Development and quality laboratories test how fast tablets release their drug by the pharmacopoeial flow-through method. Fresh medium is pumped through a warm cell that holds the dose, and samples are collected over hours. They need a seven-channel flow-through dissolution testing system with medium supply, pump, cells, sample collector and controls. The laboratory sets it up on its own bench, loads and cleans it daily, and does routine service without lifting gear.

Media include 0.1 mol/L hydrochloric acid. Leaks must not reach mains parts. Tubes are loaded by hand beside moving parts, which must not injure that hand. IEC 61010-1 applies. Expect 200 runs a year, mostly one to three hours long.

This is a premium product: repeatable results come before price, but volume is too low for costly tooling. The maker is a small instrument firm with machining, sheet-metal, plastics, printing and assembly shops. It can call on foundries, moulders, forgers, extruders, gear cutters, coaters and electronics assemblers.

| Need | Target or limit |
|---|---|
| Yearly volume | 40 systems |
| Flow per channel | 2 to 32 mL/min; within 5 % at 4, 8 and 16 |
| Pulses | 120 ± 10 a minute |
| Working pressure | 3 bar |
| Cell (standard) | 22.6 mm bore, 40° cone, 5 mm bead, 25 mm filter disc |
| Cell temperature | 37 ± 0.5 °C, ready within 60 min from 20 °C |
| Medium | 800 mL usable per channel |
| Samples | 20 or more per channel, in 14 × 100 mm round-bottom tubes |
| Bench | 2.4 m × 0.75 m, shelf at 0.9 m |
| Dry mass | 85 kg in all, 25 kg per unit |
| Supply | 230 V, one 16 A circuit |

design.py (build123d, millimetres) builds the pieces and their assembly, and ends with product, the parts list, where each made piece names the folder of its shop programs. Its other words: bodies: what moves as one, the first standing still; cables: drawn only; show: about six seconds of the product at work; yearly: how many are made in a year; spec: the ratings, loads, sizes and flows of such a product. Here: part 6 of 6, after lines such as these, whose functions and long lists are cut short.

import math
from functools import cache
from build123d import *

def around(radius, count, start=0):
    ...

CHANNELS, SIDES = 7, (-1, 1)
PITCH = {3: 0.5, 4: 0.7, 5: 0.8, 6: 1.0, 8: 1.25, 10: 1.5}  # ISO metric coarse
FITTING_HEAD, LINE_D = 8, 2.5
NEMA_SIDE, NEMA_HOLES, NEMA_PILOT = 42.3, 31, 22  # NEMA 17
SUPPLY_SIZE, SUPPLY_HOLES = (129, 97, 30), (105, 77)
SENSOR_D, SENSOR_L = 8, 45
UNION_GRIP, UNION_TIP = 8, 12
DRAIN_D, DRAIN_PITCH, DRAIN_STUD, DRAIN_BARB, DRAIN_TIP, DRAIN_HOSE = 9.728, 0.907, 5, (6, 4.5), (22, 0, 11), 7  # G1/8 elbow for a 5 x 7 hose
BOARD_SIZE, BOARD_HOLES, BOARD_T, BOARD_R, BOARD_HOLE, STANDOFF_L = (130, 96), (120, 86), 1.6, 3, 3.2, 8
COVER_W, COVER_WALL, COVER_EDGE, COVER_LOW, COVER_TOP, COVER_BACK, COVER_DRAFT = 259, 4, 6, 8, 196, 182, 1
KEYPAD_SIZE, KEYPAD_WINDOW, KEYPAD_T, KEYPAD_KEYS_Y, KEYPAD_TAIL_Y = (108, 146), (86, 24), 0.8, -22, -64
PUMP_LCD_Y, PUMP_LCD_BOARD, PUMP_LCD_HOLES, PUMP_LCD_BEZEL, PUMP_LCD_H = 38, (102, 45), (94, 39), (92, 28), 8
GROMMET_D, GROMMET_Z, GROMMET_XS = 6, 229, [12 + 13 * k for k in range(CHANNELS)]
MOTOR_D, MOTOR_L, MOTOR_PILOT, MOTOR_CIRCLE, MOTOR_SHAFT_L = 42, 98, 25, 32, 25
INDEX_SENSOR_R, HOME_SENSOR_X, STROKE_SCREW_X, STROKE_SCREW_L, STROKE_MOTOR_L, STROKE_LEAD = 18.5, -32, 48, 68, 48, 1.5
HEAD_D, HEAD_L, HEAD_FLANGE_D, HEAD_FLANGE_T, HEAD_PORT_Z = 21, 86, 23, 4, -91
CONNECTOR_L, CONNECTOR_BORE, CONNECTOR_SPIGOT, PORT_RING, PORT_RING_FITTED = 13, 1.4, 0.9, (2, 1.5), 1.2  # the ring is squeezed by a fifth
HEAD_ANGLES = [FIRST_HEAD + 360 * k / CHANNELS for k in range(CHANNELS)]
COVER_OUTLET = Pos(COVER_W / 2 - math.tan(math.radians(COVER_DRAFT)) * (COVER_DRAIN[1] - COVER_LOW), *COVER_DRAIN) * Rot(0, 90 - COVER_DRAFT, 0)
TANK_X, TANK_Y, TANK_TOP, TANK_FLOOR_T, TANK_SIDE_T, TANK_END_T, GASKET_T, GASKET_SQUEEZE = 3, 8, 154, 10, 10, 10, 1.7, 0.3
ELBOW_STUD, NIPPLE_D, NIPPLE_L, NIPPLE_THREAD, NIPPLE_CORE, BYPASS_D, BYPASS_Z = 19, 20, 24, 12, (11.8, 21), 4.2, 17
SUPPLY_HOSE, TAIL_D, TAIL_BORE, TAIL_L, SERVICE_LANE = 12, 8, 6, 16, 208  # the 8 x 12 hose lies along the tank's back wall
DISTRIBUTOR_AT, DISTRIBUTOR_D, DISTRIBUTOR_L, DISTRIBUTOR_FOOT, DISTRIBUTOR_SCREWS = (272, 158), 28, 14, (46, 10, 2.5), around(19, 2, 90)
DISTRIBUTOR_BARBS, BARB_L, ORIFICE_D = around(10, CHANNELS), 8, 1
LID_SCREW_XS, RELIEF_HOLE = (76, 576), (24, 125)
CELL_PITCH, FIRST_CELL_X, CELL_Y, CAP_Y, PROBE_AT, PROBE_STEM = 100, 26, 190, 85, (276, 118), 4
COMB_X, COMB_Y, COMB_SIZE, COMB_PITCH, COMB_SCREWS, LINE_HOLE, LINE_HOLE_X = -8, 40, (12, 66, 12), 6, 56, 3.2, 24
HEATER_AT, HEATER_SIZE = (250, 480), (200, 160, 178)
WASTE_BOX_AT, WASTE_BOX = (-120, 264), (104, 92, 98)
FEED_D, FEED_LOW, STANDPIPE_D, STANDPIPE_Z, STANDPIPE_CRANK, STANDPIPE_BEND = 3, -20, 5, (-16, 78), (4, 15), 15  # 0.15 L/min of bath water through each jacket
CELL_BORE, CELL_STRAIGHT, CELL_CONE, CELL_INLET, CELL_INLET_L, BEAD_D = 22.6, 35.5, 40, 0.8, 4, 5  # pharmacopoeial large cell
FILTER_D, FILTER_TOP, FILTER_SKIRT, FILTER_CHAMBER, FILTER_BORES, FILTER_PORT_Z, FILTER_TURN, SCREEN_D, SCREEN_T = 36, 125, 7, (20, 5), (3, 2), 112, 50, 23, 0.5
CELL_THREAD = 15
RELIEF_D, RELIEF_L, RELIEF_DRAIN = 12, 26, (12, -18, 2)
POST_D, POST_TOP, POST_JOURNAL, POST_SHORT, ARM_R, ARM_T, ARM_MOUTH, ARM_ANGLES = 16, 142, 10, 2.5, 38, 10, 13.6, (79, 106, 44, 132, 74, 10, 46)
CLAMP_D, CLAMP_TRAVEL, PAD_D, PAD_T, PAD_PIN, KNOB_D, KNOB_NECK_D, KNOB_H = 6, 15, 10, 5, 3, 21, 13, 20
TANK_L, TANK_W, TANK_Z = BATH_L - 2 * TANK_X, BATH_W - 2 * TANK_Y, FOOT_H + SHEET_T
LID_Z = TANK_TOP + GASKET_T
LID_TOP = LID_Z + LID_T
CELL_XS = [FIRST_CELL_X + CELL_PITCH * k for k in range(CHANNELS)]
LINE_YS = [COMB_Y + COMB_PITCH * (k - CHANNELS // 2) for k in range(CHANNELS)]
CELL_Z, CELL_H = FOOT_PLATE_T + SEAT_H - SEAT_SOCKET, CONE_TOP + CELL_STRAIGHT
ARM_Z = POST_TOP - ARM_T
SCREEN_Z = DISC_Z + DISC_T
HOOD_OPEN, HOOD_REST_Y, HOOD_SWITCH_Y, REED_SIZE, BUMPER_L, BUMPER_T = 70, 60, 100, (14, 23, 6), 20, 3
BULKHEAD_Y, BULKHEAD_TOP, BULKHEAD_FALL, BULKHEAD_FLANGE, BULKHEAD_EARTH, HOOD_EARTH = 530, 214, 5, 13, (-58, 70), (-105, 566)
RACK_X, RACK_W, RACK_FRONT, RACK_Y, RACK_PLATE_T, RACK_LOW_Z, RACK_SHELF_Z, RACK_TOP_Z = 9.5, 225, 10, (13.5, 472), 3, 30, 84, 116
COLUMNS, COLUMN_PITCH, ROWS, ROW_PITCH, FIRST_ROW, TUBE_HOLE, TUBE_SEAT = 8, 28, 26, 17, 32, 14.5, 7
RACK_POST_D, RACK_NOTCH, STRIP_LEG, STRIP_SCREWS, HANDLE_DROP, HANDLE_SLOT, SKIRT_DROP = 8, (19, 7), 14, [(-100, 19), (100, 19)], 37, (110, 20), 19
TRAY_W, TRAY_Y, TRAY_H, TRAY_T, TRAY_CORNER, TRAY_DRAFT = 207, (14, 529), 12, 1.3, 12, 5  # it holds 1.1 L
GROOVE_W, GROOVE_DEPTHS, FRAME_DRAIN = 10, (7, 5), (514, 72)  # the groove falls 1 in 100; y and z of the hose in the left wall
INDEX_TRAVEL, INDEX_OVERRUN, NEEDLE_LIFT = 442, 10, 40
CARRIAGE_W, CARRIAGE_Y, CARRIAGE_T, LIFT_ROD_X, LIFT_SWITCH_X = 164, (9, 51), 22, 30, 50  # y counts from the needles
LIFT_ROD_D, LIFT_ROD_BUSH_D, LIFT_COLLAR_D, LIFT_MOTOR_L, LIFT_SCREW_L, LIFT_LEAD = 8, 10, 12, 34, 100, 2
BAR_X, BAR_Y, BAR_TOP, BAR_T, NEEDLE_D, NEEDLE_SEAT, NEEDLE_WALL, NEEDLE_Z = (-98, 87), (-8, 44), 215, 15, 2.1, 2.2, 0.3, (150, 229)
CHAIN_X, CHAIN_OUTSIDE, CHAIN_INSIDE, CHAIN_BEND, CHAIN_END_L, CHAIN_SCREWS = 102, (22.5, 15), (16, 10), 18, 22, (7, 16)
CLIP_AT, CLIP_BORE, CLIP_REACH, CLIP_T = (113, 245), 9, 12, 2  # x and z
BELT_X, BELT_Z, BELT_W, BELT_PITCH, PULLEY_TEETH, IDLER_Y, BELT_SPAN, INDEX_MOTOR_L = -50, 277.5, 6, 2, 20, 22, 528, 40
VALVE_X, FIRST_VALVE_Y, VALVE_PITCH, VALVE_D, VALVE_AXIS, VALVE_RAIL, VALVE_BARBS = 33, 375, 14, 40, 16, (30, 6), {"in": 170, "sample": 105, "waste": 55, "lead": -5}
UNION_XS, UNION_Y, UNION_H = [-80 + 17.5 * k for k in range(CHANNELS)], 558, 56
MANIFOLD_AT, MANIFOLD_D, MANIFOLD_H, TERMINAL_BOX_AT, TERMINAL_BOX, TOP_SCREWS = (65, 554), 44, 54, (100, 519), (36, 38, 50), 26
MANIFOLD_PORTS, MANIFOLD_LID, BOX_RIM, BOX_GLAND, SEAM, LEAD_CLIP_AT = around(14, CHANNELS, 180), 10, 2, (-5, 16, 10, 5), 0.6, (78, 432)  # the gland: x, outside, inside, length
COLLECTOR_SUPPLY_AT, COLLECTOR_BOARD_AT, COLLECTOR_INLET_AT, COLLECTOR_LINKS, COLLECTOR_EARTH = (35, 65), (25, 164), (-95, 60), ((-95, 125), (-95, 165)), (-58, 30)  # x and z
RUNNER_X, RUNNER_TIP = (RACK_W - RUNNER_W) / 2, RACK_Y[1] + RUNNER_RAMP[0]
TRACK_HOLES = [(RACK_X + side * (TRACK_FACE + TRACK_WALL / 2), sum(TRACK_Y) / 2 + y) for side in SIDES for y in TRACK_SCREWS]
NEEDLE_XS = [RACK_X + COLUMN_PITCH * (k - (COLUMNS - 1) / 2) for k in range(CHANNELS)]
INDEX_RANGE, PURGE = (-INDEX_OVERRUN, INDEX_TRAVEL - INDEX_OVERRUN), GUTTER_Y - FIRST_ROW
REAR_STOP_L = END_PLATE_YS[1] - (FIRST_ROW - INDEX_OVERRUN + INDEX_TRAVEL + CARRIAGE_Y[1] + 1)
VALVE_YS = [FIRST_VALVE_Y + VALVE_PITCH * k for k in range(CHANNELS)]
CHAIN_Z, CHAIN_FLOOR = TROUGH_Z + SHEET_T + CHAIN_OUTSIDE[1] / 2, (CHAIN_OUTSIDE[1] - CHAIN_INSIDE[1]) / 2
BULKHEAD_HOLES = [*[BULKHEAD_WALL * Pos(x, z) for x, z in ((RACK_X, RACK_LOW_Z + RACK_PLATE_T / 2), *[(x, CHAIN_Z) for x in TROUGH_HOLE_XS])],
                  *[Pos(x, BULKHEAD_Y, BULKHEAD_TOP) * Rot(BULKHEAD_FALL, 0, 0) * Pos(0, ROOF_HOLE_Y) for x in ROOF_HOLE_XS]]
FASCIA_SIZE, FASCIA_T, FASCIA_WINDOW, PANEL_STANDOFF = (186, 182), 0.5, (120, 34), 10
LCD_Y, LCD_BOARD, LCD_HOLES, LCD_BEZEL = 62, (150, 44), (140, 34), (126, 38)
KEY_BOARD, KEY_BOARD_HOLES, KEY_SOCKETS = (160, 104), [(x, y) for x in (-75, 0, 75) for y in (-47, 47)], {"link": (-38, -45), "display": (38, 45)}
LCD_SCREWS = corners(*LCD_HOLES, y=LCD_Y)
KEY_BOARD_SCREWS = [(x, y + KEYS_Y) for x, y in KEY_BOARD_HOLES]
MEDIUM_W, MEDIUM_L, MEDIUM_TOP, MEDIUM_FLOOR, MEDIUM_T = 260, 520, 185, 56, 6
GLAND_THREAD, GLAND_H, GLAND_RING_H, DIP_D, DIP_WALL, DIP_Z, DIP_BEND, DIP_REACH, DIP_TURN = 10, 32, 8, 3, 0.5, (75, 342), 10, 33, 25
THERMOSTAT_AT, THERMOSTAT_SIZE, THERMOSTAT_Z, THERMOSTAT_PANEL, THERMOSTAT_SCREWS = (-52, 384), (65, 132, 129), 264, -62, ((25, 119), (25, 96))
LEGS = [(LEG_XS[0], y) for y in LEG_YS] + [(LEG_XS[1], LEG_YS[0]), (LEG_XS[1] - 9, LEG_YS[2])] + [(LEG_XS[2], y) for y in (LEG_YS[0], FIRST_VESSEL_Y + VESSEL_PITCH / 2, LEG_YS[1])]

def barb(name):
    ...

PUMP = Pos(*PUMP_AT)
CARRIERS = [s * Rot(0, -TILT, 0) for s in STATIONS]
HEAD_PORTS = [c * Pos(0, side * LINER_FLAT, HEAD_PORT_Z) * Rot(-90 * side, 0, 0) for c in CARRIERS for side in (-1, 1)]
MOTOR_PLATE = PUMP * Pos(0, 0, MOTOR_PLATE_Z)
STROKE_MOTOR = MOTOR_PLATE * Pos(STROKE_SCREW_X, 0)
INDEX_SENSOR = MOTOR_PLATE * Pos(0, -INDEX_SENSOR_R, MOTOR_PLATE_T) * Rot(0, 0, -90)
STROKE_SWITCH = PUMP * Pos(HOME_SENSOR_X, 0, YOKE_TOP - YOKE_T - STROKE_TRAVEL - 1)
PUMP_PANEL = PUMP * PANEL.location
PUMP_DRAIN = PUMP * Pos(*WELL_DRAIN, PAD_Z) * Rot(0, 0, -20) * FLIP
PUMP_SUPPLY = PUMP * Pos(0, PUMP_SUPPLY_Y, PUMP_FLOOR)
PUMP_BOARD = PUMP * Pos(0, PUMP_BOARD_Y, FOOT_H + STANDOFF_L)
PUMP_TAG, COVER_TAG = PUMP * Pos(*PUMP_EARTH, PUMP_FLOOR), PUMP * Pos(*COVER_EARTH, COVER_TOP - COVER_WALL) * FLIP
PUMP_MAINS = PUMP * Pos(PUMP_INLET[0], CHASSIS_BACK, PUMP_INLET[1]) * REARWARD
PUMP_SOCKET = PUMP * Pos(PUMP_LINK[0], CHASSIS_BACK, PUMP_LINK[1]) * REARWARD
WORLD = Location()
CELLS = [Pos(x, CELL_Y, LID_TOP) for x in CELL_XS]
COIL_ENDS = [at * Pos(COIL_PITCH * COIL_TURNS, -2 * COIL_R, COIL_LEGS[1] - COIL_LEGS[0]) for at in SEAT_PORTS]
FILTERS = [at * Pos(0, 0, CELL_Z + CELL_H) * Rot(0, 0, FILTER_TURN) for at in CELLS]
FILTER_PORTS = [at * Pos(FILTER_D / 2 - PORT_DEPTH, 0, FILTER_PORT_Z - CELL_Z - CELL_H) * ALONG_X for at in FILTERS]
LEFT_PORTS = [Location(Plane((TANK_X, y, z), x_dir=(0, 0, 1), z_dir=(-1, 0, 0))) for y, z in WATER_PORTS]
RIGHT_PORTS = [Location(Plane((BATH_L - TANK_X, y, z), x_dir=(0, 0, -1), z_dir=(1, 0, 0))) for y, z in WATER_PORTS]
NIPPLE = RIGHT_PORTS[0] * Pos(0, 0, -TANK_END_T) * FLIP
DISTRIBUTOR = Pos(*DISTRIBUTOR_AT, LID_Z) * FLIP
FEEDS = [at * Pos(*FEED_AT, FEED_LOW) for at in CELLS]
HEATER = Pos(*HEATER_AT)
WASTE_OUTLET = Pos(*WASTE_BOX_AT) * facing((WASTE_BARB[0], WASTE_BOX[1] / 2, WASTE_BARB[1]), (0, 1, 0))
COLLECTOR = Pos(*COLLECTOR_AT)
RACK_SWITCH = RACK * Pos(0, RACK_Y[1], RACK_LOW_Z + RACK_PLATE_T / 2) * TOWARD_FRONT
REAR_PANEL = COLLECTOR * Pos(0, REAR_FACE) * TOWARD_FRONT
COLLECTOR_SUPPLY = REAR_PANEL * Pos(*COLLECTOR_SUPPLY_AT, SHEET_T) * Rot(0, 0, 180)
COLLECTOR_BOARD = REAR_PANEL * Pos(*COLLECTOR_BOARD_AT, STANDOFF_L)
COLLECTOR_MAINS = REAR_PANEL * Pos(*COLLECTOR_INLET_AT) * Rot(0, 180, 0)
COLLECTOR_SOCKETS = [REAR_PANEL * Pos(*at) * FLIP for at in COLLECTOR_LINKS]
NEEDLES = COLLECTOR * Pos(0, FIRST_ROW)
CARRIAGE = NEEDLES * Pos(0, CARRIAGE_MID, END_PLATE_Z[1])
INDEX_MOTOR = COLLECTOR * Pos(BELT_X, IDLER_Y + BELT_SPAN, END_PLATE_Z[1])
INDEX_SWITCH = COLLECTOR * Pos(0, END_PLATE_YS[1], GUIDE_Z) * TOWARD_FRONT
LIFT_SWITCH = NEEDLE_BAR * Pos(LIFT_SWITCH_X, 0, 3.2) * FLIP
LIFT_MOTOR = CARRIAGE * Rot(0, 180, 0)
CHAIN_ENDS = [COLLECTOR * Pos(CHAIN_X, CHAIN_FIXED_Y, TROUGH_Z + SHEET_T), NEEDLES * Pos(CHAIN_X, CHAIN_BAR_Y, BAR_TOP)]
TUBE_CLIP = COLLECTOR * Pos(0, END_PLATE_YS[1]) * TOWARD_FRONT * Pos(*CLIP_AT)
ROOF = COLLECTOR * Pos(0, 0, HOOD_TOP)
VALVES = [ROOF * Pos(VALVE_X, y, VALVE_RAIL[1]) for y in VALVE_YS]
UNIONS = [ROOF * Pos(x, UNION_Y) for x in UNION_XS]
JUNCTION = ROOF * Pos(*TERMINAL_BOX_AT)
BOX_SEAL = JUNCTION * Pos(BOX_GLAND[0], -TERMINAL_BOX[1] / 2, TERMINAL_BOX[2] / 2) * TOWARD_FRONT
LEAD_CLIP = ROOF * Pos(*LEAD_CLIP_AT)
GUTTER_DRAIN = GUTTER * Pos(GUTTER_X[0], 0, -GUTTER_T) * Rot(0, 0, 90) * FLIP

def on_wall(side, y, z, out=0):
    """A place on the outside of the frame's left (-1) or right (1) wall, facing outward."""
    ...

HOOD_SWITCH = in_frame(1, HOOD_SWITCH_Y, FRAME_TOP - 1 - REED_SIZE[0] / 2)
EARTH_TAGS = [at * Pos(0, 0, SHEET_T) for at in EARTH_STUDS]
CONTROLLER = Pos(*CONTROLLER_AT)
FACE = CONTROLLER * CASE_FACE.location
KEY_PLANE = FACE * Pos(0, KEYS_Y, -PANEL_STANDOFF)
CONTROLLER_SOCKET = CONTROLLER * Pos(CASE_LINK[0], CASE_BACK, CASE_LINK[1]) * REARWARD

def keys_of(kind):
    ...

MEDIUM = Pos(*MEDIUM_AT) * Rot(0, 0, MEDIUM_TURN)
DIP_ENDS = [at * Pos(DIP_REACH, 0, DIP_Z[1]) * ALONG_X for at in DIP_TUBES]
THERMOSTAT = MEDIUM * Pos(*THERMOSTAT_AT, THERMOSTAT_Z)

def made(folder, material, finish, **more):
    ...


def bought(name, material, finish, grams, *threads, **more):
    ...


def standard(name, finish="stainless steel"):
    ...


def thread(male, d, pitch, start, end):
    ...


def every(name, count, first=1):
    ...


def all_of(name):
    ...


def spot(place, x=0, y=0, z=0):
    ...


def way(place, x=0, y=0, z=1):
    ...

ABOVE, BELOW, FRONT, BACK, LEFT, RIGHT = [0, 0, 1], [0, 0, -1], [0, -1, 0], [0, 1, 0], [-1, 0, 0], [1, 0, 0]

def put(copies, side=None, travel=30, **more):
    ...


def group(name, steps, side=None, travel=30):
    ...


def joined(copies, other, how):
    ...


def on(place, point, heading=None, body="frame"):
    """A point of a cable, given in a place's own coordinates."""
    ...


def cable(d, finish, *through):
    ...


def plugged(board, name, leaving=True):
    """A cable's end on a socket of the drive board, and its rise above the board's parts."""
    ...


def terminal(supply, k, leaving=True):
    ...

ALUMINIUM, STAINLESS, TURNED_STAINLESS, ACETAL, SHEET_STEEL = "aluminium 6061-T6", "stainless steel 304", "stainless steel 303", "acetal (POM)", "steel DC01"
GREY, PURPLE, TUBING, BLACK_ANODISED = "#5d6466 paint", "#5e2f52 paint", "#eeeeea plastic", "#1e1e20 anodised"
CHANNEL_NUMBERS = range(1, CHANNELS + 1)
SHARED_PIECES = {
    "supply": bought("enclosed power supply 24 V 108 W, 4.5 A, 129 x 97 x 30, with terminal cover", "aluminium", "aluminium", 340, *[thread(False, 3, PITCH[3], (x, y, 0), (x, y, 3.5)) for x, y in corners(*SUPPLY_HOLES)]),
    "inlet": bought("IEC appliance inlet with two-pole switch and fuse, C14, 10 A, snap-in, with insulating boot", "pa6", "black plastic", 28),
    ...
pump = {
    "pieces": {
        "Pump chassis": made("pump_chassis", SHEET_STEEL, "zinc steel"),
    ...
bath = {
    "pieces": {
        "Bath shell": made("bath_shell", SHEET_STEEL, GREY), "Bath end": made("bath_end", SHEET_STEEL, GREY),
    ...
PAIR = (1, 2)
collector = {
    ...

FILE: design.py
    "couples": [{"follows": "lift screw", "drive": "needles", "ratio": 360 / LIFT_LEAD, "between": ["Lift lead screw-1", "Lift nut-1"], "unit": True},
                {"follows": "pulley", "drive": "index", "ratio": 360 / (PULLEY_TEETH * BELT_PITCH), "between": ["Pulley-1", "Belt jaw-1"], "belt": "Belt-1"},  # the jaw is clamped to one run of the belt
                {"follows": "idler", "drive": "pulley", "between": ["Idler-1", "Pulley-1"], "belt": "Belt-1"}],
    "drives": [{"joint": "index", "by": ["Index motor-1", "Index motor shaft-1"], "rated": 26, "peak": 60, "speed": 50},
               {"joint": "needles", "by": ["Lift motor-1", "Lift lead screw-1"], "rated": 30, "peak": 40, "speed": 20}],
    "tools": [{"on": "Needle bar-1", "at": spot(NEEDLES, NEEDLE_XS[CHANNELS // 2], 0, NEEDLE_Z[0]), "payload_kg": 0.2}],
    "order": group("collector", [
        put("Collector frame-1"), put([*every("Hood nut", 2), *every("Bench nut", 2)], LEFT, 10), put([*every("Hood nut", 2, 3), *every("Bench nut", 2, 3)], RIGHT, 10), put("Rack stop-1", ABOVE, 190), put("Chain trough-1", ABOVE, 60),
        *group("bulkhead", [put("Bulkhead-1"), put("Collector earth stud-2", FRONT, 15)], ABOVE, 190),
        put("Rack track-1", path=[[12, 0, 20], [0, 0, 170]]), put("Rack track-2", path=[[-50, 0, 20], [0, 0, 170]]), put(every("Track screw", len(TRACK_HOLES)), BELOW), put(every("Hood bumper", 2), ABOVE, 10),
        put(every("Cable grommet", 4), FRONT, 4), put(every("Cable grommet", 4, 5), way(BULKHEAD_HOLES[-1]), 10), put("Collector earth tag-2", BACK), put("Collector earth nut-2", BACK), put(every("Collector foot", 4), BELOW), put("Hood switch-1", LEFT, 15),
        put("Chain end-1", ABOVE, 60), put(every("Trough screw", 2), ABOVE, 60), put("Frame grommet-1", LEFT, 10),
        put("Rack switch-1", path=[[0, 12, 0], [0, 0, 180]]), put("Rack switch nut-1", path=[[0, -12, 0], [0, 0, 180]]), put("Rack switch nut-2", path=[[0, 42, 0], [0, 0, 180]]),
        *group("gantry", [
            put("Carriage-1"), put(["Guide bush-1", "Floating bush-1"], FRONT, 12), put(["Guide bush-2", "Floating bush-2"], BACK, 12),
            put(every("Lift bush", 2), BELOW, 12), put(every("Lift bush", 2, 3), ABOVE, 12),
            put(["Lift motor-1", "Lift lead screw-1"], ABOVE, 110), put(every("Lift motor screw", 4), BELOW, 30), put("Lift switch-1", BELOW, 50), put("Lift switch nut-1", BELOW),
            put("Belt clamp-1", ABOVE), put(every("Belt clamp screw", 2), ABOVE, 40),
            *group("needle bar", [put("Needle bar-1"), put("Lift nut-1", ABOVE), put([*every("Lift nut screw", 2), "Switch target-1"], ABOVE), put(every("Lift rod", 2), ABOVE),
                                  *[step for n in CHANNEL_NUMBERS for step in group(f"needle {n}", [put(f"Needle-{n}"), put(f"Needle weight-{n}", ABOVE)], ABOVE, 70)],
                                  put("Lock pin-1", ABOVE, 70), put("Chain end-2", ABOVE), put(every("Chain screw", 2), ABOVE)], BELOW, 150),
            put(every("Lift clip", 2), FRONT, 30), put(every("Guide rod", 2), FRONT, 540), put(every("Front stop", 2), FRONT), put(every("Rear stop", 2), BACK),
            put("End plate-1", FRONT), put("End plate-2", BACK), put("Index switch-1", BACK), put("Index switch nut-1", BACK, 45), put("Tube clip-1", FRONT), put("Clip screw-1", FRONT),
            *group("gutter", [put("Purge gutter-1"), put("Gutter elbow-1", BELOW)], BELOW), put(every("Gutter screw", 2), BELOW),
            *group("index drive", [put("Motor bracket-1"), put(["Index motor-1", "Index motor shaft-1"], BELOW), put(every("Index motor screw", 4), ABOVE), put("Pulley-1", ABOVE), put("Pulley screw-1", RIGHT, 20)], ABOVE, 50),
            *group("idler", [put("Idler bracket-1"), put(["Idler-1", "Idler axle-1"], ABOVE), put("Idler screw-1", ABOVE), put("Idler nut-1", BELOW)], ABOVE),
            put(every("Belt bracket screw", 4), ABOVE), put("Belt-1", in_place="threaded"), put("Belt jaw-1", ABOVE), put(every("Belt jaw screw", 2), LEFT, 20)], ABOVE, 60),
        put(every("End plate screw", 4), LEFT, 12), put(every("End plate screw", 4, 5), RIGHT, 12),
        *group("rear panel", [
            put("Rear panel-1"), put([*every("Collector standoff", 4), "Collector earth stud-1", "Collector inlet-1", *every("Collector socket", 2)], BACK, 40),
            put([*every("Collector socket nut", 2), "Collector earth tag-1", "Collector supply-1", "Collector board-1"], FRONT), put(["Collector earth nut-1", *every("Collector board screw", 4)], FRONT),
            put(every("Collector supply screw", 4), BACK)], BACK, 50),
        put(every("Rear panel screw", 2), LEFT, 12), put(every("Rear panel screw", 2, 3), RIGHT, 12),
        *group("rear hood", [put("Rear hood-1"), put([*every("Union", CHANNELS), "Waste manifold-1"], ABOVE), put(["Terminal box-1", "Gland insert-1"], ABOVE),
                             put([*every("Union nut", CHANNELS), *every("Box screw", 4)], BELOW, 190), put("Collector earth stud-3", ABOVE, 15), put("Collector earth tag-3", BELOW, 190), put("Collector earth nut-3", BELOW, 190)], ABOVE, 190),
        *[step for k, inward, outward in ((1, RIGHT, LEFT), (2, LEFT, RIGHT)) for step in (
            *group(f"stay {k}", [put([f"Stay rod-{k}", f"Stay tube-{k}"]), put([f"Stay foot pin-{k}", f"Stay head pin-{k}"], inward, 20)], ABOVE, 160), put(f"Stay screw-{k}", outward, 12))],
        *group("hood", [put("Hood-1"), put("Hood side-1", LEFT), put("Hood side-2", RIGHT), put("Hood rest-1", LEFT, 12), put("Hood rest-2", RIGHT, 12), put("Hood magnet-1", LEFT, 15),
                        put("Valve rail-1", ABOVE), put(every("Valve", CHANNELS), ABOVE), put(every("Valve screw", CHANNELS), BELOW, 190),
                        put("Lead clip-1", ABOVE), put("Lead clip screw-1", BELOW, 190), put("Dome nut-1", ABOVE)], ABOVE, 190),
        put([*every("Hood screw", 2), "Stay screw-3"], LEFT, 12), put([*every("Hood screw", 2, 3), "Stay screw-4"], RIGHT, 12),
        put("Bench bracket-1", LEFT, 15), put("Bench bracket-2", RIGHT, 15), put(every("Bench screw", 2), LEFT, 12), put(every("Bench screw", 2, 3), RIGHT, 12),
        *[put([f"Hood leaf-{k}", f"Rear leaf-{k}"], ABOVE, 80) for k in PAIR], put(every("Hinge screw", 8), ABOVE, 80),
        put(all_of("Sample marker"), ABOVE), put("Drip tray-1", FRONT, TRAY_Y[1]),
        *group("rack", [put("Rack floor-1"), put(every("Rack runner", 2), BELOW), put(every("Rack post", 6), ABOVE), put("Rack skirt-1", ABOVE), put(every("Strip screw", 2), ABOVE),
                        put("Rack shelf-1", ABOVE), put(every("Rack spacer", 6), ABOVE), put("Rack top-1", ABOVE), put(every("Rack screw", 6), ABOVE),
                        put("Rack handle-1", ABOVE, 40), put(every("Strip screw", 2, 3), ABOVE)], FRONT, RUNNER_TIP)], ABOVE, 400),
}

KEY_COPIES = [copy for kind in ("Grey", "Blue", "Red", "Stop") for copy in every(f"{kind} key", len(keys_of(kind)))]
PANEL_SCREWS = len(LCD_SCREWS + KEY_BOARD_SCREWS)
controller = {
    "pieces": {
        "Controller case": made("controller_case", SHEET_STEEL, GREY), "Controller side": made("controller_side", SHEET_STEEL, GREY), "Controller base": made("controller_base", SHEET_STEEL, "zinc steel"),
        "Fascia": made("fascia", "PET", "#b9b9ae plastic"), "Key board": made("key_board", "FR4", "green"),
        **{f"{colour} key": bought("sealed key switch 10 x 10, normally open, surface mount, round cap 13, 24 V 50 mA", "pa6", f"{shade} plastic", 1.2) for colour, shade in (("Grey", "#adada8"), ("Blue", "#2c3a72"), ("Red", "#b8402c"))},
        "Stop key": bought("sealed key switch 10 x 10, normally closed (MEC 5GSH935NCNO), surface mount, round cap 13, 24 V 50 mA", "pa6", "#b8402c plastic", 1.2),
        "Controller display": bought("graphic LCD module 240 x 64, 5 V, I2C", "glass", "#55513f plastic", 85), "Controller socket": SHARED_PIECES["link"],
        "Controller screw": standard("TAPPING 2.9x6.5"), "Controller foot": standard("FOOT 20x10", "grey rubber"), "Panel standoff": standard("STANDOFF M3x10"),
        "Panel screw": standard("ISO7380 M3x6"), "Controller socket nut": standard("ISO4035 M12x1")},
    "joins": [
        *joined(every("Controller side", 2), "Controller case-1", "weld"),  # TIG, dressed flush
        *joined(every("Panel standoff", PANEL_SCREWS), "Controller case-1", "press"), ["Fascia-1", "Controller case-1", "glue"],
        *joined(KEY_COPIES, "Key board-1", "solder"), *joined(every("Controller foot", 4), "Controller base-1", "glue")],
    "order": group("controller", [
        put("Controller case-1"), put("Controller side-1", LEFT), put("Controller side-2", RIGHT), put(every("Panel standoff", PANEL_SCREWS), way(FACE), 15), put("Fascia-1", way(FACE), 10),
        put("Controller display-1", way(FACE, z=-1), 20), *group("keys", [put("Key board-1"), put(KEY_COPIES, way(FACE), 15)], way(FACE, z=-1), 20),
        put(every("Panel screw", PANEL_SCREWS), way(FACE, z=-1), 10), put("Controller socket-1", BACK), put("Controller socket nut-1", FRONT, 15),
        put("Controller base-1", BELOW), put(every("Controller screw", 2), LEFT, 12), put(every("Controller screw", 2, 3), RIGHT, 12), put(every("Controller foot", 4), BELOW)], RIGHT, 250),
}

THERMOSTAT_UNIT = "immersion thermostat 230 V 1000 W with wall clamp, pump and thermal cut-out"
STIRRER_UNIT = "magnetic stirrer, 8 places, 24 V 20 W"
GLAND_UNIT = "tube gland M10 x 1 for 3 mm tube, with collar"
medium = {
    "pieces": {
        "Medium side": made("medium_side", "acrylic", "clear"), "Medium end": made("medium_end", "acrylic", "clear"), "Medium floor": made("medium_floor", "acrylic", "clear"),
        "Vessel cover": made("vessel_cover", "acrylic", "clear"), "Cover leg": made("cover_leg", "acrylic", "clear"), "Vessel nest": made("vessel_nest", "acrylic", "clear"),
        "Dip tube": made("dip_tube", "stainless steel 316", "stainless steel"),
        "Dip union": bought("compression union, 3 to 2.5 mm tube, PEEK", "PEEK", "white plastic", 0.7),
        "Vessel": bought("glass vessel 1 L, 88 x 194", "glass", "clear", 320), "Stirring bar": bought("magnetic stirring bar 30 x 7, PTFE coated", "PTFE", "white plastic", 5),
        "Thumb screw": bought("knurled knob screw M5 x 16, knob 20", "pa6", "black plastic", 7, thread(True, 5, PITCH[5], (0, 0, 0), (0, 0, -16))),
        "Gland": bought(GLAND_UNIT, "PEEK", "#b7ad94 plastic", 4, thread(True, GLAND_THREAD, 1, (0, 0, 0), (0, 0, -MEDIUM_T))), "Gland ring": bought(GLAND_UNIT, "pa6", "black plastic", 2),
        "Stirrer": bought(STIRRER_UNIT, "stainless steel", "#7b7468 paint", 4200), "Stirrer keys": bought(STIRRER_UNIT, "PET", "black plastic", 4),
        "Thermostat": bought(THERMOSTAT_UNIT, "steel", "#dcdcd6 paint", 1500), "Thermostat switch": bought(THERMOSTAT_UNIT, "pa6", "black plastic", 10),
        "Thermostat dial": bought(THERMOSTAT_UNIT, "pa6", "black plastic", 12), "Thermostat knob": bought(THERMOSTAT_UNIT, "pa6", "black plastic", 5),
        "Thermostat sockets": bought(THERMOSTAT_UNIT, "pa6", "black plastic", 2), "Thermostat stem": bought(THERMOSTAT_UNIT, "stainless steel", "stainless steel", 560)},
    "joins": [
        *joined([*every("Medium side", 2), *every("Medium end", 2)], "Medium floor-1", "glue"), *[[side, end, "glue"] for side in every("Medium side", 2) for end in every("Medium end", 2)],
        *joined(["Vessel nest-1", *every("Cover leg", len(LEGS))], "Medium floor-1", "glue"), *joined(every("Cover leg", len(LEGS)), "Vessel nest-1", "glue"),
        *joined(all_of("Vessel"), "Medium floor-1", "rests"), ["Thermostat stem-1", "Medium side-2", "clamp"],
        *[[f"Stirring bar-{n}", f"Vessel-{n}", "rests"] for n in CHANNEL_NUMBERS],
        *[[f"Dip tube-{n}", f"{grip}-{n}", "crimp"] for n in CHANNEL_NUMBERS for grip in ("Gland", "Dip union")]],  # a nut squeezes a ferrule onto the tube
    "beside": ["Stirrer-1", "Stirrer keys-1"],  # a unit of its own that stands loose under the tank
    "order": [
        put(["Stirrer-1", "Stirrer keys-1"], ABOVE, 400),
        *group("medium bath", [
            put("Medium floor-1"), put(every("Medium end", 2), ABOVE, 140), put(every("Medium side", 2), ABOVE, 190), put("Vessel nest-1", ABOVE, 140),
            put(every("Cover leg", len(LEGS)), ABOVE, 140), put(all_of("Vessel"), ABOVE, 200), put(all_of("Stirring bar"), ABOVE, 200),
            *group("vessel cover", [
                put("Vessel cover-1"), *[put([f"Gland-{n}", f"Gland ring-{n}"], ABOVE) for n in CHANNEL_NUMBERS], put(all_of("Dip tube"), ABOVE, 220),
                put(all_of("Dip union"), path=[[10 * v for v in way(DIP_ENDS[0])], [0, 0, 20]])], ABOVE, 200),
            put(every("Thumb screw", len(LEGS)), ABOVE), put(["Thermostat-1", "Thermostat switch-1", "Thermostat sockets-1", "Thermostat dial-1", "Thermostat knob-1", "Thermostat stem-1"], ABOVE, 200)], ABOVE, 400)],
}


def at(x, y, z):
    return on(WORLD, (x, y, z))

def bundled(k, *points, pitch=3):
    """The way of line k in a bundle of seven."""
    dx, dy = ([(0, 0)] + around(pitch, CHANNELS - 1))[k]
    return [at(x + dx, y + dx, z + dy) for x, y, z in points]


def round_the_deck(start, end, radius, z):
    steps = max(1, round(abs(end - start) / 35))
    return [on(PUMP * Rot(0, 0, start + (end - start) * i / steps), (radius, 0, z)) for i in range(steps + 1)]


def from_head(k, side):
    """From a head's inlet (-1) or outlet (1) to the deck's rim."""
    body = f"head {k + 1}"
    return [on(HEAD_PORTS[2 * k + (side > 0)], (0, 0, CONNECTOR_L), (0, 0, 1), body), on(CARRIERS[k], (9, side * 28, HEAD_PORT_Z - 2), body=body)]


def reverse(points):
    return [[*p[:2], *[[-v for v in heading] for heading in p[2:]]] for p in points[::-1]]


def in_chain(x=0, z=0):
    """The way along the cable chain, that far off its middle, from the fixed end link to the one on the needle bar."""
    (fixed, moving), mid, r = CHAIN_ENDS, CHAIN_OUTSIDE[1] / 2, CHAIN_BEND - z
    bend, drop = moving * Pos(0, -INDEX_OVERRUN / 2), CHAIN_Z - BAR_TOP
    return [on(fixed, (x, 0, mid + z), (0, -1, 0)), on(bend, (x, 0, drop + z), (0, -1, 0), "carriage"), on(bend, (x, -r, drop + CHAIN_BEND), (0, 0, 1), "carriage"),
            on(bend, (x, 0, mid - z), (0, 1, 0), "needle bar"), on(moving, (x, 0, mid - z), (0, 1, 0), "needle bar")]


def through_chain(x, z):
    (fixed, moving), mid = CHAIN_ENDS, CHAIN_OUTSIDE[1] / 2
    return [on(fixed, (x, 190, mid + z), (0, -1, 0)), *in_chain(x, z), on(moving, (x, CHAIN_END_L, mid - z), (0, 1, 0), "needle bar")]


def sample_tube(k):
    """One soft tube from the valve, through union, clip, trough and chain. It lies loose on the bar, so that its needle floats."""
    (a, b), bar, x = ([(0, 0)] + around(LINE_D + 0.1, CHANNELS - 1))[k], NEEDLES * Pos(0, 0, BAR_TOP), NEEDLE_XS[k]
    riser, union = TUBE_CLIP * Pos(CLIP_REACH + a, 0, (CLIP_BORE + CLIP_T) / 2 + b), UNIONS[k]
    to_valve = Rot(0, 0, math.degrees(math.atan2(VALVE_YS[k] - UNION_Y, VALVE_X - UNION_XS[k])))
    on_bar = lambda point, heading=None: on(bar, point, heading, "needle bar")
    last_bend = [on_bar((min(x + 4, 72), 28, 14)), on_bar((x, 8, 22))] if x > LIFT_SWITCH_X else [
        on_bar((68, 32 + a, 9 - b)), *[on_bar((along, 18 + a, 9 - b), (-1, 0, 0)) for along in sorted({NEEDLE_XS[5], x + COLUMN_PITCH}, reverse=True)], on_bar((x + 7, 4, 22))]
    return [on(union * to_valve, (16, 0, UNION_H + 30)), *[on(union, (0, 0, z), (0, 0, -1)) for z in (UNION_H + 16, -9)],
            on(union, (18, b, a - 28), (1, 0, 0)), on(ROOF, (95, UNION_Y + b, a - 28), (1, 0, 0)), on(ROOF, (121 + a, UNION_Y - 24 + b, -40)),
            *[on(riser, (0, y, 0), (0, -1, 0)) for y in (8, -70)], *through_chain(a - 3.5, b), on_bar((87, 54 + a, 8 - b), (-1, 0, 0)), *last_bend,
            on_bar((x, 0, NEEDLE_Z[1] - BAR_TOP), (0, 0, -1))]


def channel_lines(k):
    x, y, angle, valve = CELL_XS[k], LINE_YS[k], HEAD_ANGLES[k], VALVES[k]
    leaving = lambda name: on(valve * barb(name), (0, 0, 4), (0, 0, 1), "hood")
    entering = lambda name: reverse([leaving(name)])[0]
    inlet_angle, outlet_angle = angle - 24 - 360 * (angle > 90), angle + 24 - 360 * (angle > 190)
    inlet_ring = round_the_deck(-150, inlet_angle, 113 + 1.5 * k, COVER_TOP + 9) if abs(inlet_angle + 150) > 20 else round_the_deck(inlet_angle, inlet_angle, 116, COVER_TOP + 15)[:1]
    outlet_ring = round_the_deck(outlet_angle, 40, 112 + 1.5 * k, COVER_TOP + 15) if angle < 0 or angle > 190 else round_the_deck(outlet_angle, min(outlet_angle, 110), 116, COVER_TOP + 21)[:1 if angle < 90 else None]
    grommet, coil_end = PUMP * Pos(GROMMET_XS[GROMMET_OF[k]], COVER_BACK, GROMMET_Z), COIL_ENDS[k] * Pos(0, 0, UNION_TIP)
    crown = ROOF * Pos(*MANIFOLD_AT, MANIFOLD_H + 4) * Pos(*MANIFOLD_PORTS[k])
    return [cable(LINE_D, TUBING, *through) for through in (
        [on(DIP_ENDS[k], (0, 0, UNION_TIP), (0, 0, 1)), *([on(MEDIUM, (-90, 340, 346)), on(MEDIUM, (-84, 300, 356))] if k == CHANNELS - 1 else []),
         *bundled(k, (-500, 210, 305), (-452, 212, 245), pitch=9), *inlet_ring, *reverse(from_head(k, -1))],
        [*from_head(k, 1), *outlet_ring, on(grommet, (0, -12, 0), (0, 1, 0)), on(grommet, (0, 6, 0), (0, 1, 0)), on(grommet, (5, 32, 45)),
         *bundled(k, (-155, 450, 328), (-78, 380, 293), (-58, 300, 226), (-85, 200, 194), (-100, 105, 185)),
         on(WORLD, (-60, y, LID_TOP + 8), (1, 0, 0)), on(WORLD, (LINE_HOLE_X - 9, y, LID_TOP + 8), (1, 0, 0)), on(WORLD, (LINE_HOLE_X, y, LID_TOP), (0, 0, -1)), on(WORLD, (LINE_HOLE_X, y, LID_Z - 2), (0, 0, -1)),
         at(LINE_HOLE_X + 12, y, LID_Z - 14), *([on(WORLD, (x, y, LID_Z - 14), (1, 0, 0))] if k else []), on(coil_end, (0, -16, 22), (0, 1, 0)), on(coil_end, (0, 0, 0), (0, 0, -1))],
        [on(FILTER_PORTS[k], (0, 0, CELL_THREAD + 7), (0, 0, 1)), on(CELLS[k], (30, 44, 90)), on(CELLS[k], (22, 68 + 3 * k, 0)),
         *([on(CELLS[k], (55, 68 + 3 * k, -40), (1, 0, 0)), *bundled(k, (600, 275, 128))] if k < CHANNELS - 1 else []),
         *bundled(k, (640, 290, 205), (668, 300, 285), (718, 320, 343), pitch=6), on(valve, (-105, 0, 42), (1, 0, 0), "hood"), entering("in")],
        [leaving("sample"), *sample_tube(k)],
        [leaving("waste"), on(crown, (0, -22, 18)), on(crown, (0, 0, 0), (0, 0, -1))])]


def jacket_hose(k):
    """Both its ends are on the deck; it runs in a lane of its own above the coils."""
    barb, feed = DISTRIBUTOR * Pos(*DISTRIBUTOR_BARBS[k - 4], DISTRIBUTOR_L + BARB_L), FEEDS[k]
    side, lane, z = math.copysign(1, feed.position.X - barb.position.X), DISTRIBUTOR_AT[1] + 8 * min(k - 0.5, 4 - k), barb.position.Z - 18
    across = feed.position.Y - lane
    return cable(FEED_D + 2, TUBING, on(barb, (0, 0, 0), (0, 0, 1)), *[on(WORLD, (x, lane, z), (side, 0, 0)) for x in (barb.position.X + 18 * side, feed.position.X - side * (16 + across / 2))],
                 *[on(feed, (0, 0, under), (0, 0, 1)) for under in (-4, 0)])


def supply_hose():
    """Its service loop lies on the tank's floor, behind the coils."""
    tip, floor = NIPPLE * Pos(0, 0, NIPPLE_L + TAIL_L), TANK_Z + TANK_FLOOR_T + SUPPLY_HOSE / 2 + 0.5
    (x, y), start = DISTRIBUTOR_AT, tip.position
    return cable(SUPPLY_HOSE, TUBING, on(tip, (0, 0, 0), (0, 0, 1)), on(WORLD, (start.X - 50, SERVICE_LANE - 2, (start.Z + floor) / 2), (-1, 0, -4)),
                 *[on(WORLD, (along, SERVICE_LANE, floor), (-1, 0, 0)) for along in (start.X - 100, x + 75)], at(x + 20, y + 32, floor + 22), on(DISTRIBUTOR, (0, 0, DISTRIBUTOR_L + TAIL_L), (0, 0, -1)))


def valve_lead(k, core):
    """The front valves' leads are gathered in the clip."""
    (a, b), valve = around(1.7 + 0.6 * core, CHANNELS, 13 * core)[k], VALVES[k]
    gathered = [on(LEAD_CLIP, (CLIP_REACH + a, y, (CLIP_BORE + CLIP_T) / 2 + b), (0, 1, 0), "hood") for y in (-6, 6)]
    return cable(1.2, "white plastic", on(valve * barb("lead"), (core, 0, 4), (0, 0, 1), "hood"),
                 *(gathered if VALVE_YS[k] < LEAD_CLIP_AT[1] - VALVE_PITCH else [on(valve, (42 + 2 * k, 5, 18 - core), body="hood")]), on(BOX_SEAL, (a, b, BOX_GLAND[3]), (0, 0, -1)))


def relief_drain(k):
    """From valve to valve, and from the first through the deck to the waste box."""
    (reach, y, z), hole = RELIEF_DRAIN, Pos(*RELIEF_HOLE)
    onward = [on(COIL_ENDS[k - 1], (reach, y, z), (-1, 0, 0))] if k else [
        on(hole, (0, 0, LID_Z - 4), (0, 0, 1)), on(hole, (0, 0, LID_TOP), (0, 0, 1)), on(hole, (-24, 8, LID_TOP + 12)), at(-85, 200, 140), *[on(Pos(*WASTE_BOX_AT), (10, -15, z), (0, 0, -1)) for z in (80, 2)]]
    return cable(3, TUBING, on(COIL_ENDS[k], (-reach, y, z), (-1, 0, 0)), *onward)


def mains_wiring(inlet, supply, board, tag, *to_board):
    tabs = [(on(inlet, (x, y, -32), (0, 0, -1)), on(inlet, (x - 9, y, -40))) for x, y in ((-7, -15.5), (7, -15.5), (0, -11.5))]
    barrel, over = on(tag, (0, 14, 1.5), (0, 1, 0)), lambda k, high=40: on(supply, (SUPPLY_SIZE[0] / 2 - 8, 9.5 * (k - 3), high))
    return [*[cable(2.2, colour, *tabs[k], over(k), terminal(supply, k, False)) for k, colour in enumerate(("brown plastic", "blue plastic"))],
            cable(2.2, "#8fb43a plastic", *tabs[2], on(tag, (-8, 26, 14)), *reverse([barrel])), cable(2.2, "#8fb43a plastic", barrel, on(tag, (0, 20, 30)), over(2), terminal(supply, 2, False)),
            *[cable(2.2, colour, terminal(supply, k), over(k - 0.8, 36), *to_board, *plugged(board, "supply", False)) for k, colour in ((4, "black plastic"), (5, "red plastic"))]]


def earth_wire(start, end, *between):
    return cable(2.2, "#8fb43a plastic", on(start, (0, 14, 1.5), (0, 1, 0)), *between, on(end, (0, 14, 1.5), (0, -1, 0)))


def through_bulkhead(k):
    return [on(COLLECTOR * BULKHEAD_HOLES[k], (0, 0, z), (0, 0, 1)) for z in (-4, 2)]


def lead(d, *through):
    return cable(d, "black rubber", *through)


def sensor_end(switch, body="frame"):
    return on(switch, (0, 0, -SENSOR_L), (0, 0, 1), body)


def stepper_end(motor, length, body="frame"):
    return on(motor, (0, 5 - NEMA_SIDE / 2, 5.5 - length), (0, 1, 0), body)


def link_end(link, outside):
    return on(link, (0, 0, 38), (0, 0, 1)) if outside else on(link, (0, 0, -12), (0, 0, 1))


def key_socket(name):
    return on(KEY_PLANE, (*KEY_SOCKETS[name], -BOARD_T), (0, 0, -1))


GROMMET_OF = (4, 5, 6, 3, 1, 0, 2)
HEATER_BACK = HEATER * Pos(0, HEATER_SIZE[1] / 2, 60)
lines = [
    *[line for k in range(CHANNELS) for line in (*channel_lines(k), jacket_hose(k), relief_drain(k))],
    cable(8, TUBING, on(ROOF * Pos(*MANIFOLD_AT), (0, MANIFOLD_D / 2 + 12, 20), (0, 1, 0)), at(930, 545, 325), at(880, 590, 150), at(740, 560, 8), at(600, 345, 5), at(40, 345, 5),
          at(-60, 340, 75), at(-105, 310, 118), on(Pos(*WASTE_BOX_AT), (0, 15, 50), (0, 0, -1))),
    cable(14, TUBING, on(WASTE_OUTLET, (0, 0, 20), (0, 0, 1)), at(-138, 440, 7.5), on(WORLD, (-130, 550, 7.5), (0, 1, 0))),  # on to the laboratory's drain
    cable(DRAIN_HOSE, TUBING, on(PUMP_DRAIN, DRAIN_TIP, (1, 0, 0)), *[on(PUMP * COVER_OUTLET, (0, 0, z), (0, 0, 1)) for z in (-12, 2)],
          at(-144, 160, 148), at(-150, 212, 122), on(Pos(*WASTE_BOX_AT), (-36, -22, 70), (0, 0, -1))),
    cable(DRAIN_HOSE, TUBING, on(GUTTER_DRAIN, DRAIN_TIP, (1, 0, 0)), on(COLLECTOR, (-122, 100, 119)), on(COLLECTOR, (-122, 410, 85)), on(COLLECTOR, (-110, FRAME_DRAIN[0] - 23, 75), (0, 10, -1)),
          *[on(on_wall(-1, *FRAME_DRAIN), (0, 0, z), (0, 0, 1)) for z in (-3, 2)], at(714, 470, 56), at(712, 535, 20), on(WORLD, (712, 595, DRAIN_HOSE / 2), (0, 1, 0))),  # it falls all the way, on to the laboratory's drain
    supply_hose(),
    cable(14, TUBING, on(LEFT_PORTS[1], (0, 32, 19), (0, 1, 0)), at(-18, 300, 45), at(30, 425, 45), on(HEATER, (-HEATER_SIZE[0] / 2 - 22, -40, 45), (1, 0, 0))),
    cable(14, TUBING, on(RIGHT_PORTS[0], (0, 32, 19), (0, 1, 0)), at(690, 340, 105), at(600, 430, 95), on(HEATER, (HEATER_SIZE[0] / 2 + 22, -40, 95), (-1, 0, 0)))]
wires = [
    cable(CHAIN_OUTSIDE[1], "black plastic", *in_chain()),  # the links of the cable chain, with seven tubes and two leads in them
    *mains_wiring(PUMP_MAINS, PUMP_SUPPLY, PUMP_BOARD, PUMP_TAG, on(PUMP, (20, 70, 56)), on(PUMP, (-34, 20, 50)), on(PUMP, (-42, -50, 48))),
    earth_wire(PUMP_TAG, COVER_TAG, on(PUMP, (100, 145, 40)), on(PUMP, (100, 110, 110)), on(PUMP, (70, 112, 172))),  # long enough to drop the chassis
    lead(5, *plugged(PUMP_BOARD, "motor"), on(PUMP, (6, -52, 52)), on(MOTOR_PLATE, (0, -MOTOR_D / 2, 22 - MOTOR_L), (0, 1, 0))),
    lead(3.5, *plugged(PUMP_BOARD, "stepper 1"), on(PUMP, (0, -120, 70)), on(PUMP, (STROKE_SCREW_X, -60, 75)), stepper_end(STROKE_MOTOR, STROKE_MOTOR_L)),
    lead(2.5, *plugged(PUMP_BOARD, "sensor 1"), on(PUMP, (0, -85, 115)), on(INDEX_SENSOR, (15, 0, 6), (-1, 0, 0))),
    lead(3, *plugged(PUMP_BOARD, "sensor 2"), on(PUMP, (-20, -90, 75)), on(STROKE_SWITCH, (-2, -18, -SENSOR_L - 22)), sensor_end(STROKE_SWITCH)),
    lead(3, *plugged(PUMP_BOARD, "display"), on(PUMP, (38, -140, 90)), on(PUMP_PANEL, (0, PUMP_LCD_Y - 16, -PUMP_LCD_H - BOARD_T), (0, 0, 1))),
    lead(1, *plugged(PUMP_BOARD, "keypad"), on(PUMP_PANEL, (0, KEYPAD_TAIL_Y, -25)), on(PUMP_PANEL, (0, KEYPAD_TAIL_Y, 0), (0, 0, 1))),
    lead(4, *plugged(PUMP_BOARD, "link 2"), on(PUMP, (-40, -80, 62)), on(PUMP, (-85, -50, 70)), on(PUMP, (-85, 70, 78)), link_end(PUMP_SOCKET, False)),
    lead(6, link_end(PUMP_SOCKET, True), at(-300, 560, 40), at(-100, 600, 4), at(380, 600, 4), at(450, 540, 170), at(503, 520, 216), at(555, 520, 200), at(592, 520, 152), at(630, 520, 142),
         at(725, 545, 170), on(COLLECTOR_SOCKETS[1], (0, 0, 75)), *reverse([link_end(COLLECTOR_SOCKETS[1], True)])),
    lead(6, link_end(COLLECTOR_SOCKETS[0], True), at(830, 610, 70), at(960, 590, 4), at(1058, 470, 20), *reverse([link_end(CONTROLLER_SOCKET, True)])),
    *mains_wiring(COLLECTOR_MAINS, COLLECTOR_SUPPLY, COLLECTOR_BOARD, EARTH_TAGS[0], *[on(COLLECTOR, (-14, 538, z), (0, 0, 1)) for z in (75, 180)]),
    earth_wire(EARTH_TAGS[0], EARTH_TAGS[1], on(COLLECTOR, (-52, 566, 70)), on(COLLECTOR, (-52, 548, 100))),
    earth_wire(EARTH_TAGS[1], EARTH_TAGS[2], on(COLLECTOR, (-66, 545, 125)), *through_bulkhead(4), on(COLLECTOR, (HOOD_EARTH[0], 540, 295))),
    *[lead(4, *plugged(COLLECTOR_BOARD, f"link {k + 1}"), on(REAR_PANEL, (-50, COLLECTOR_LINKS[k][1] + 30, 30)), link_end(COLLECTOR_SOCKETS[k], False)) for k in (0, 1)],
    lead(3.5, *plugged(COLLECTOR_BOARD, "stepper 1"), on(COLLECTOR, (-12, 540, 165)), *through_bulkhead(5), stepper_end(INDEX_MOTOR * Rot(0, 0, 90), INDEX_MOTOR_L)),
    lead(3.5, *plugged(COLLECTOR_BOARD, "stepper 2"), on(COLLECTOR, (25, 538, 136)), on(COLLECTOR, (78, 547, 146)), *through_bulkhead(1), *through_chain(3.5, -2),
         on(CARRIAGE, (112, 25, -10), body="needle bar"), on(CARRIAGE, (88, -10, 30), body="carriage"), on(CARRIAGE, (16, -36, 28.5), (-1, 0, 0), "carriage"), stepper_end(LIFT_MOTOR, LIFT_MOTOR_L, "carriage")),
    lead(3, *plugged(COLLECTOR_BOARD, "sensor 1"), on(COLLECTOR, (22, 540, 165)), *through_bulkhead(6), on(INDEX_SWITCH, (14, -6, -50)), sensor_end(INDEX_SWITCH * Pos(0, 0, REAR_STOP_L))),
    lead(3, *plugged(COLLECTOR_BOARD, "sensor 2"), on(COLLECTOR, (52, 538, 130)), on(COLLECTOR, (94, 547, 141)), *through_bulkhead(2), *through_chain(4.5, 2),
         on(CARRIAGE, (108, 23, -12), body="needle bar"), on(CARRIAGE, (72, 6, 32), body="carriage"), sensor_end(LIFT_SWITCH, "carriage")),
    lead(3, *plugged(COLLECTOR_BOARD, "sensor 3"), on(COLLECTOR, (30, 538, 90)), on(COLLECTOR, (RACK_X, 541, 42)), *through_bulkhead(0), sensor_end(RACK_SWITCH * Pos(0, 0, RACK_NOTCH[1] - 1))),
    lead(2.5, *plugged(COLLECTOR_BOARD, "sensor 3"), on(COLLECTOR, (105, 545, 132)), *through_bulkhead(3), *[on(COLLECTOR, (127, y, 142), (0, -1, 0)) for y in (490, 180)],
         on(HOOD_SWITCH, (0, REED_SIZE[1] / 2, REED_SIZE[2] / 2), (0, -1, 0))),
    lead(5, *plugged(COLLECTOR_BOARD, "valves"), on(COLLECTOR, (76, 540, 192)), *through_bulkhead(7), on(JUNCTION, (-4, 18, -45)), on(JUNCTION, (0, 0, -6), (0, 0, 1)), on(JUNCTION, (0, 0, 0), (0, 0, 1))),
    *[valve_lead(k, core) for k in range(CHANNELS) for core in SIDES],
    lead(4, key_socket("link"), on(CONTROLLER, (-50, 150, 50)), link_end(CONTROLLER_SOCKET, False)),
    lead(3, key_socket("display"), on(FACE, (38, 42, -36)), on(FACE, (38, LCD_Y, -PANEL_STANDOFF - BOARD_T), (0, 0, 1))),
    lead(4, on(Pos(*PROBE_AT, LID_TOP), (0, 0, 132), (0, 0, 1)), at(280, 160, 308), at(282, 250, 251), at(277, 335, 185), on(HEATER, (25, -HEATER_SIZE[1] / 2, 130), (0, 1, 0))),
    lead(7, on(THERMOSTAT, (0, THERMOSTAT_SIZE[1] / 2, 30), (0, 1, 0)), on(MEDIUM, (-52, 530, 250)), on(MEDIUM, (-45, 550, 60)), on(MEDIUM, (0, 560, 3.5), (1, 0, 0))),
    lead(3, on(LEFT_PORTS[0], (0, 0, 7), (0, 0, 1)), at(-30, 260, 110), at(60, 350, 110), on(HEATER, (-60, -HEATER_SIZE[1] / 2, 130), (0, 1, 0))),
    lead(7, on(HEATER * Pos(25, 0, HEATER_SIZE[2]), (48, 0, 36), (1, 0, 0)), at(395, 470, 203), at(445, 480, 150), at(420, 600, 80), on(HEATER_BACK, (60, 0, 0), (0, -1, 0)))]

units = (pump, bath, collector, controller, medium)
listed = lambda key: [item for unit in units for item in unit.get(key, [])]
named = lambda key: {name: item for unit in units for name, item in unit.get(key, {}).items()}
over_the_cells = {f"swing {n}": -90 - a for n, a in zip(CHANNEL_NUMBERS, ARM_ANGLES)}
CLAMPED = 360 * (ARM_Z - PAD_T - FILTER_TOP) / PITCH[6]

product = {
    "name": "Seven-channel flow-through dissolution system",
    "yearly": 40,
    "pieces": named("pieces"),
    "bodies": {"frame": [], **named("bodies")},
    **{key: listed(key) for key in ("joins", "joints", "stops", "loops", "followers", "couples", "springs", "drives", "tools", "order", "beside")},
    # Rails: 230 V, fused and switched in each inlet, feeds a 24 V 4.5 A supply in the pump and another in the collector; each board makes 5 V, 1 A from it.
    # Pump board: "motor" gives the brushless motor 24 V, 3 A at its current limit, and its speed and Hall lines; "stepper 1" (driver A1, 1.5 A) the stroke motor;
    #   "sensor 1" the angle sensor, "sensor 2" the stroke switch, "sensor 3" is bridged; "display" and "keypad" the front panel.
    # Collector board: "stepper 1" (A1, 1.5 A) the index motor, "stepper 2" (A2, set to 0.33 A to spare fingers) the lift motor; "sensor 1" to "sensor 3" the index, lift and rack switches,
    #   the last in series with the hood switch;
    #   "valves" the seven valves, 0.1 A each, through the terminal box.
    # The links carry RS-485 between the three units, 24 V, 0.2 A from the collector to the controller, and RUN, 24 V, 30 mA, back to both drive boards.
    # Stop circuit, with no processor in it: the stop key (the right red one, normally closed) drops the key board's self-holding relay, which feeds RUN; the left red key resets it.
    #   RUN feeds the coil of each drive board's relay K1 through "sensor 3", and K1 feeds all motors and valves. So the stop key or a broken link cuts the drives, and the hood or the rack cuts the collector's.
    # The flow heater reads the probe and the float switch. It, the thermostat and the stirrer have their own cords.
    "cables": lines + wires,
    # Before each sample the needles stand over the gutter, and the valves pass 9 mL, three times what the longest line holds. They rest while the bar moves.
    "show": [
        {"move": {**over_the_cells, "index": PURGE}, "seconds": 1},
        {"move": {**{f"clamp {n}": CLAMPED for n in CHANNEL_NUMBERS}, "pump": 250}, "seconds": 0.8},
        {"move": {"index": 0, "pump": 345}, "seconds": 0.3, "steady": True},
        {"move": {"needles": NEEDLE_LIFT, "pump": 535}, "seconds": 0.6, "steady": True},
        {"move": {"pump": 880, "stroke": 6}, "seconds": 1.1, "steady": True},
        {"move": {"needles": 0, "pump": 1040}, "seconds": 0.5, "steady": True},
        {"move": {"index": 14 * ROW_PITCH, "pump": 1385}, "seconds": 1.1, "steady": True},
        {"move": {"needles": NEEDLE_LIFT, "pump": 1605, "stroke": 0}, "seconds": 0.7, "steady": True}],
    "spec": {"grams": 68500,  # estimated: 60 kg for pump, bath, heater, collector and controller, 8.5 kg for the medium bath without its loose stirrer
             "volts": 230, "hot": {"Flow heater-1": 45, "Thermostat-1": 45, "Thermostat stem-1": 45},
             "flows": [{"of": "water", "bar": 3, "in": spot(COIL_ENDS[0], z=UNION_TIP - 2), "out": spot(CELLS[0], z=CELL_Z + CELL_INLET_L), "bore": CELL_INLET},
                       {"of": "water", "bar": 3, "in": spot(FILTERS[0], z=SCREEN_Z + FILTER_CHAMBER[1] / 2), "out": spot(FILTER_PORTS[0], z=CELL_THREAD), "bore": 1.6}]},
}
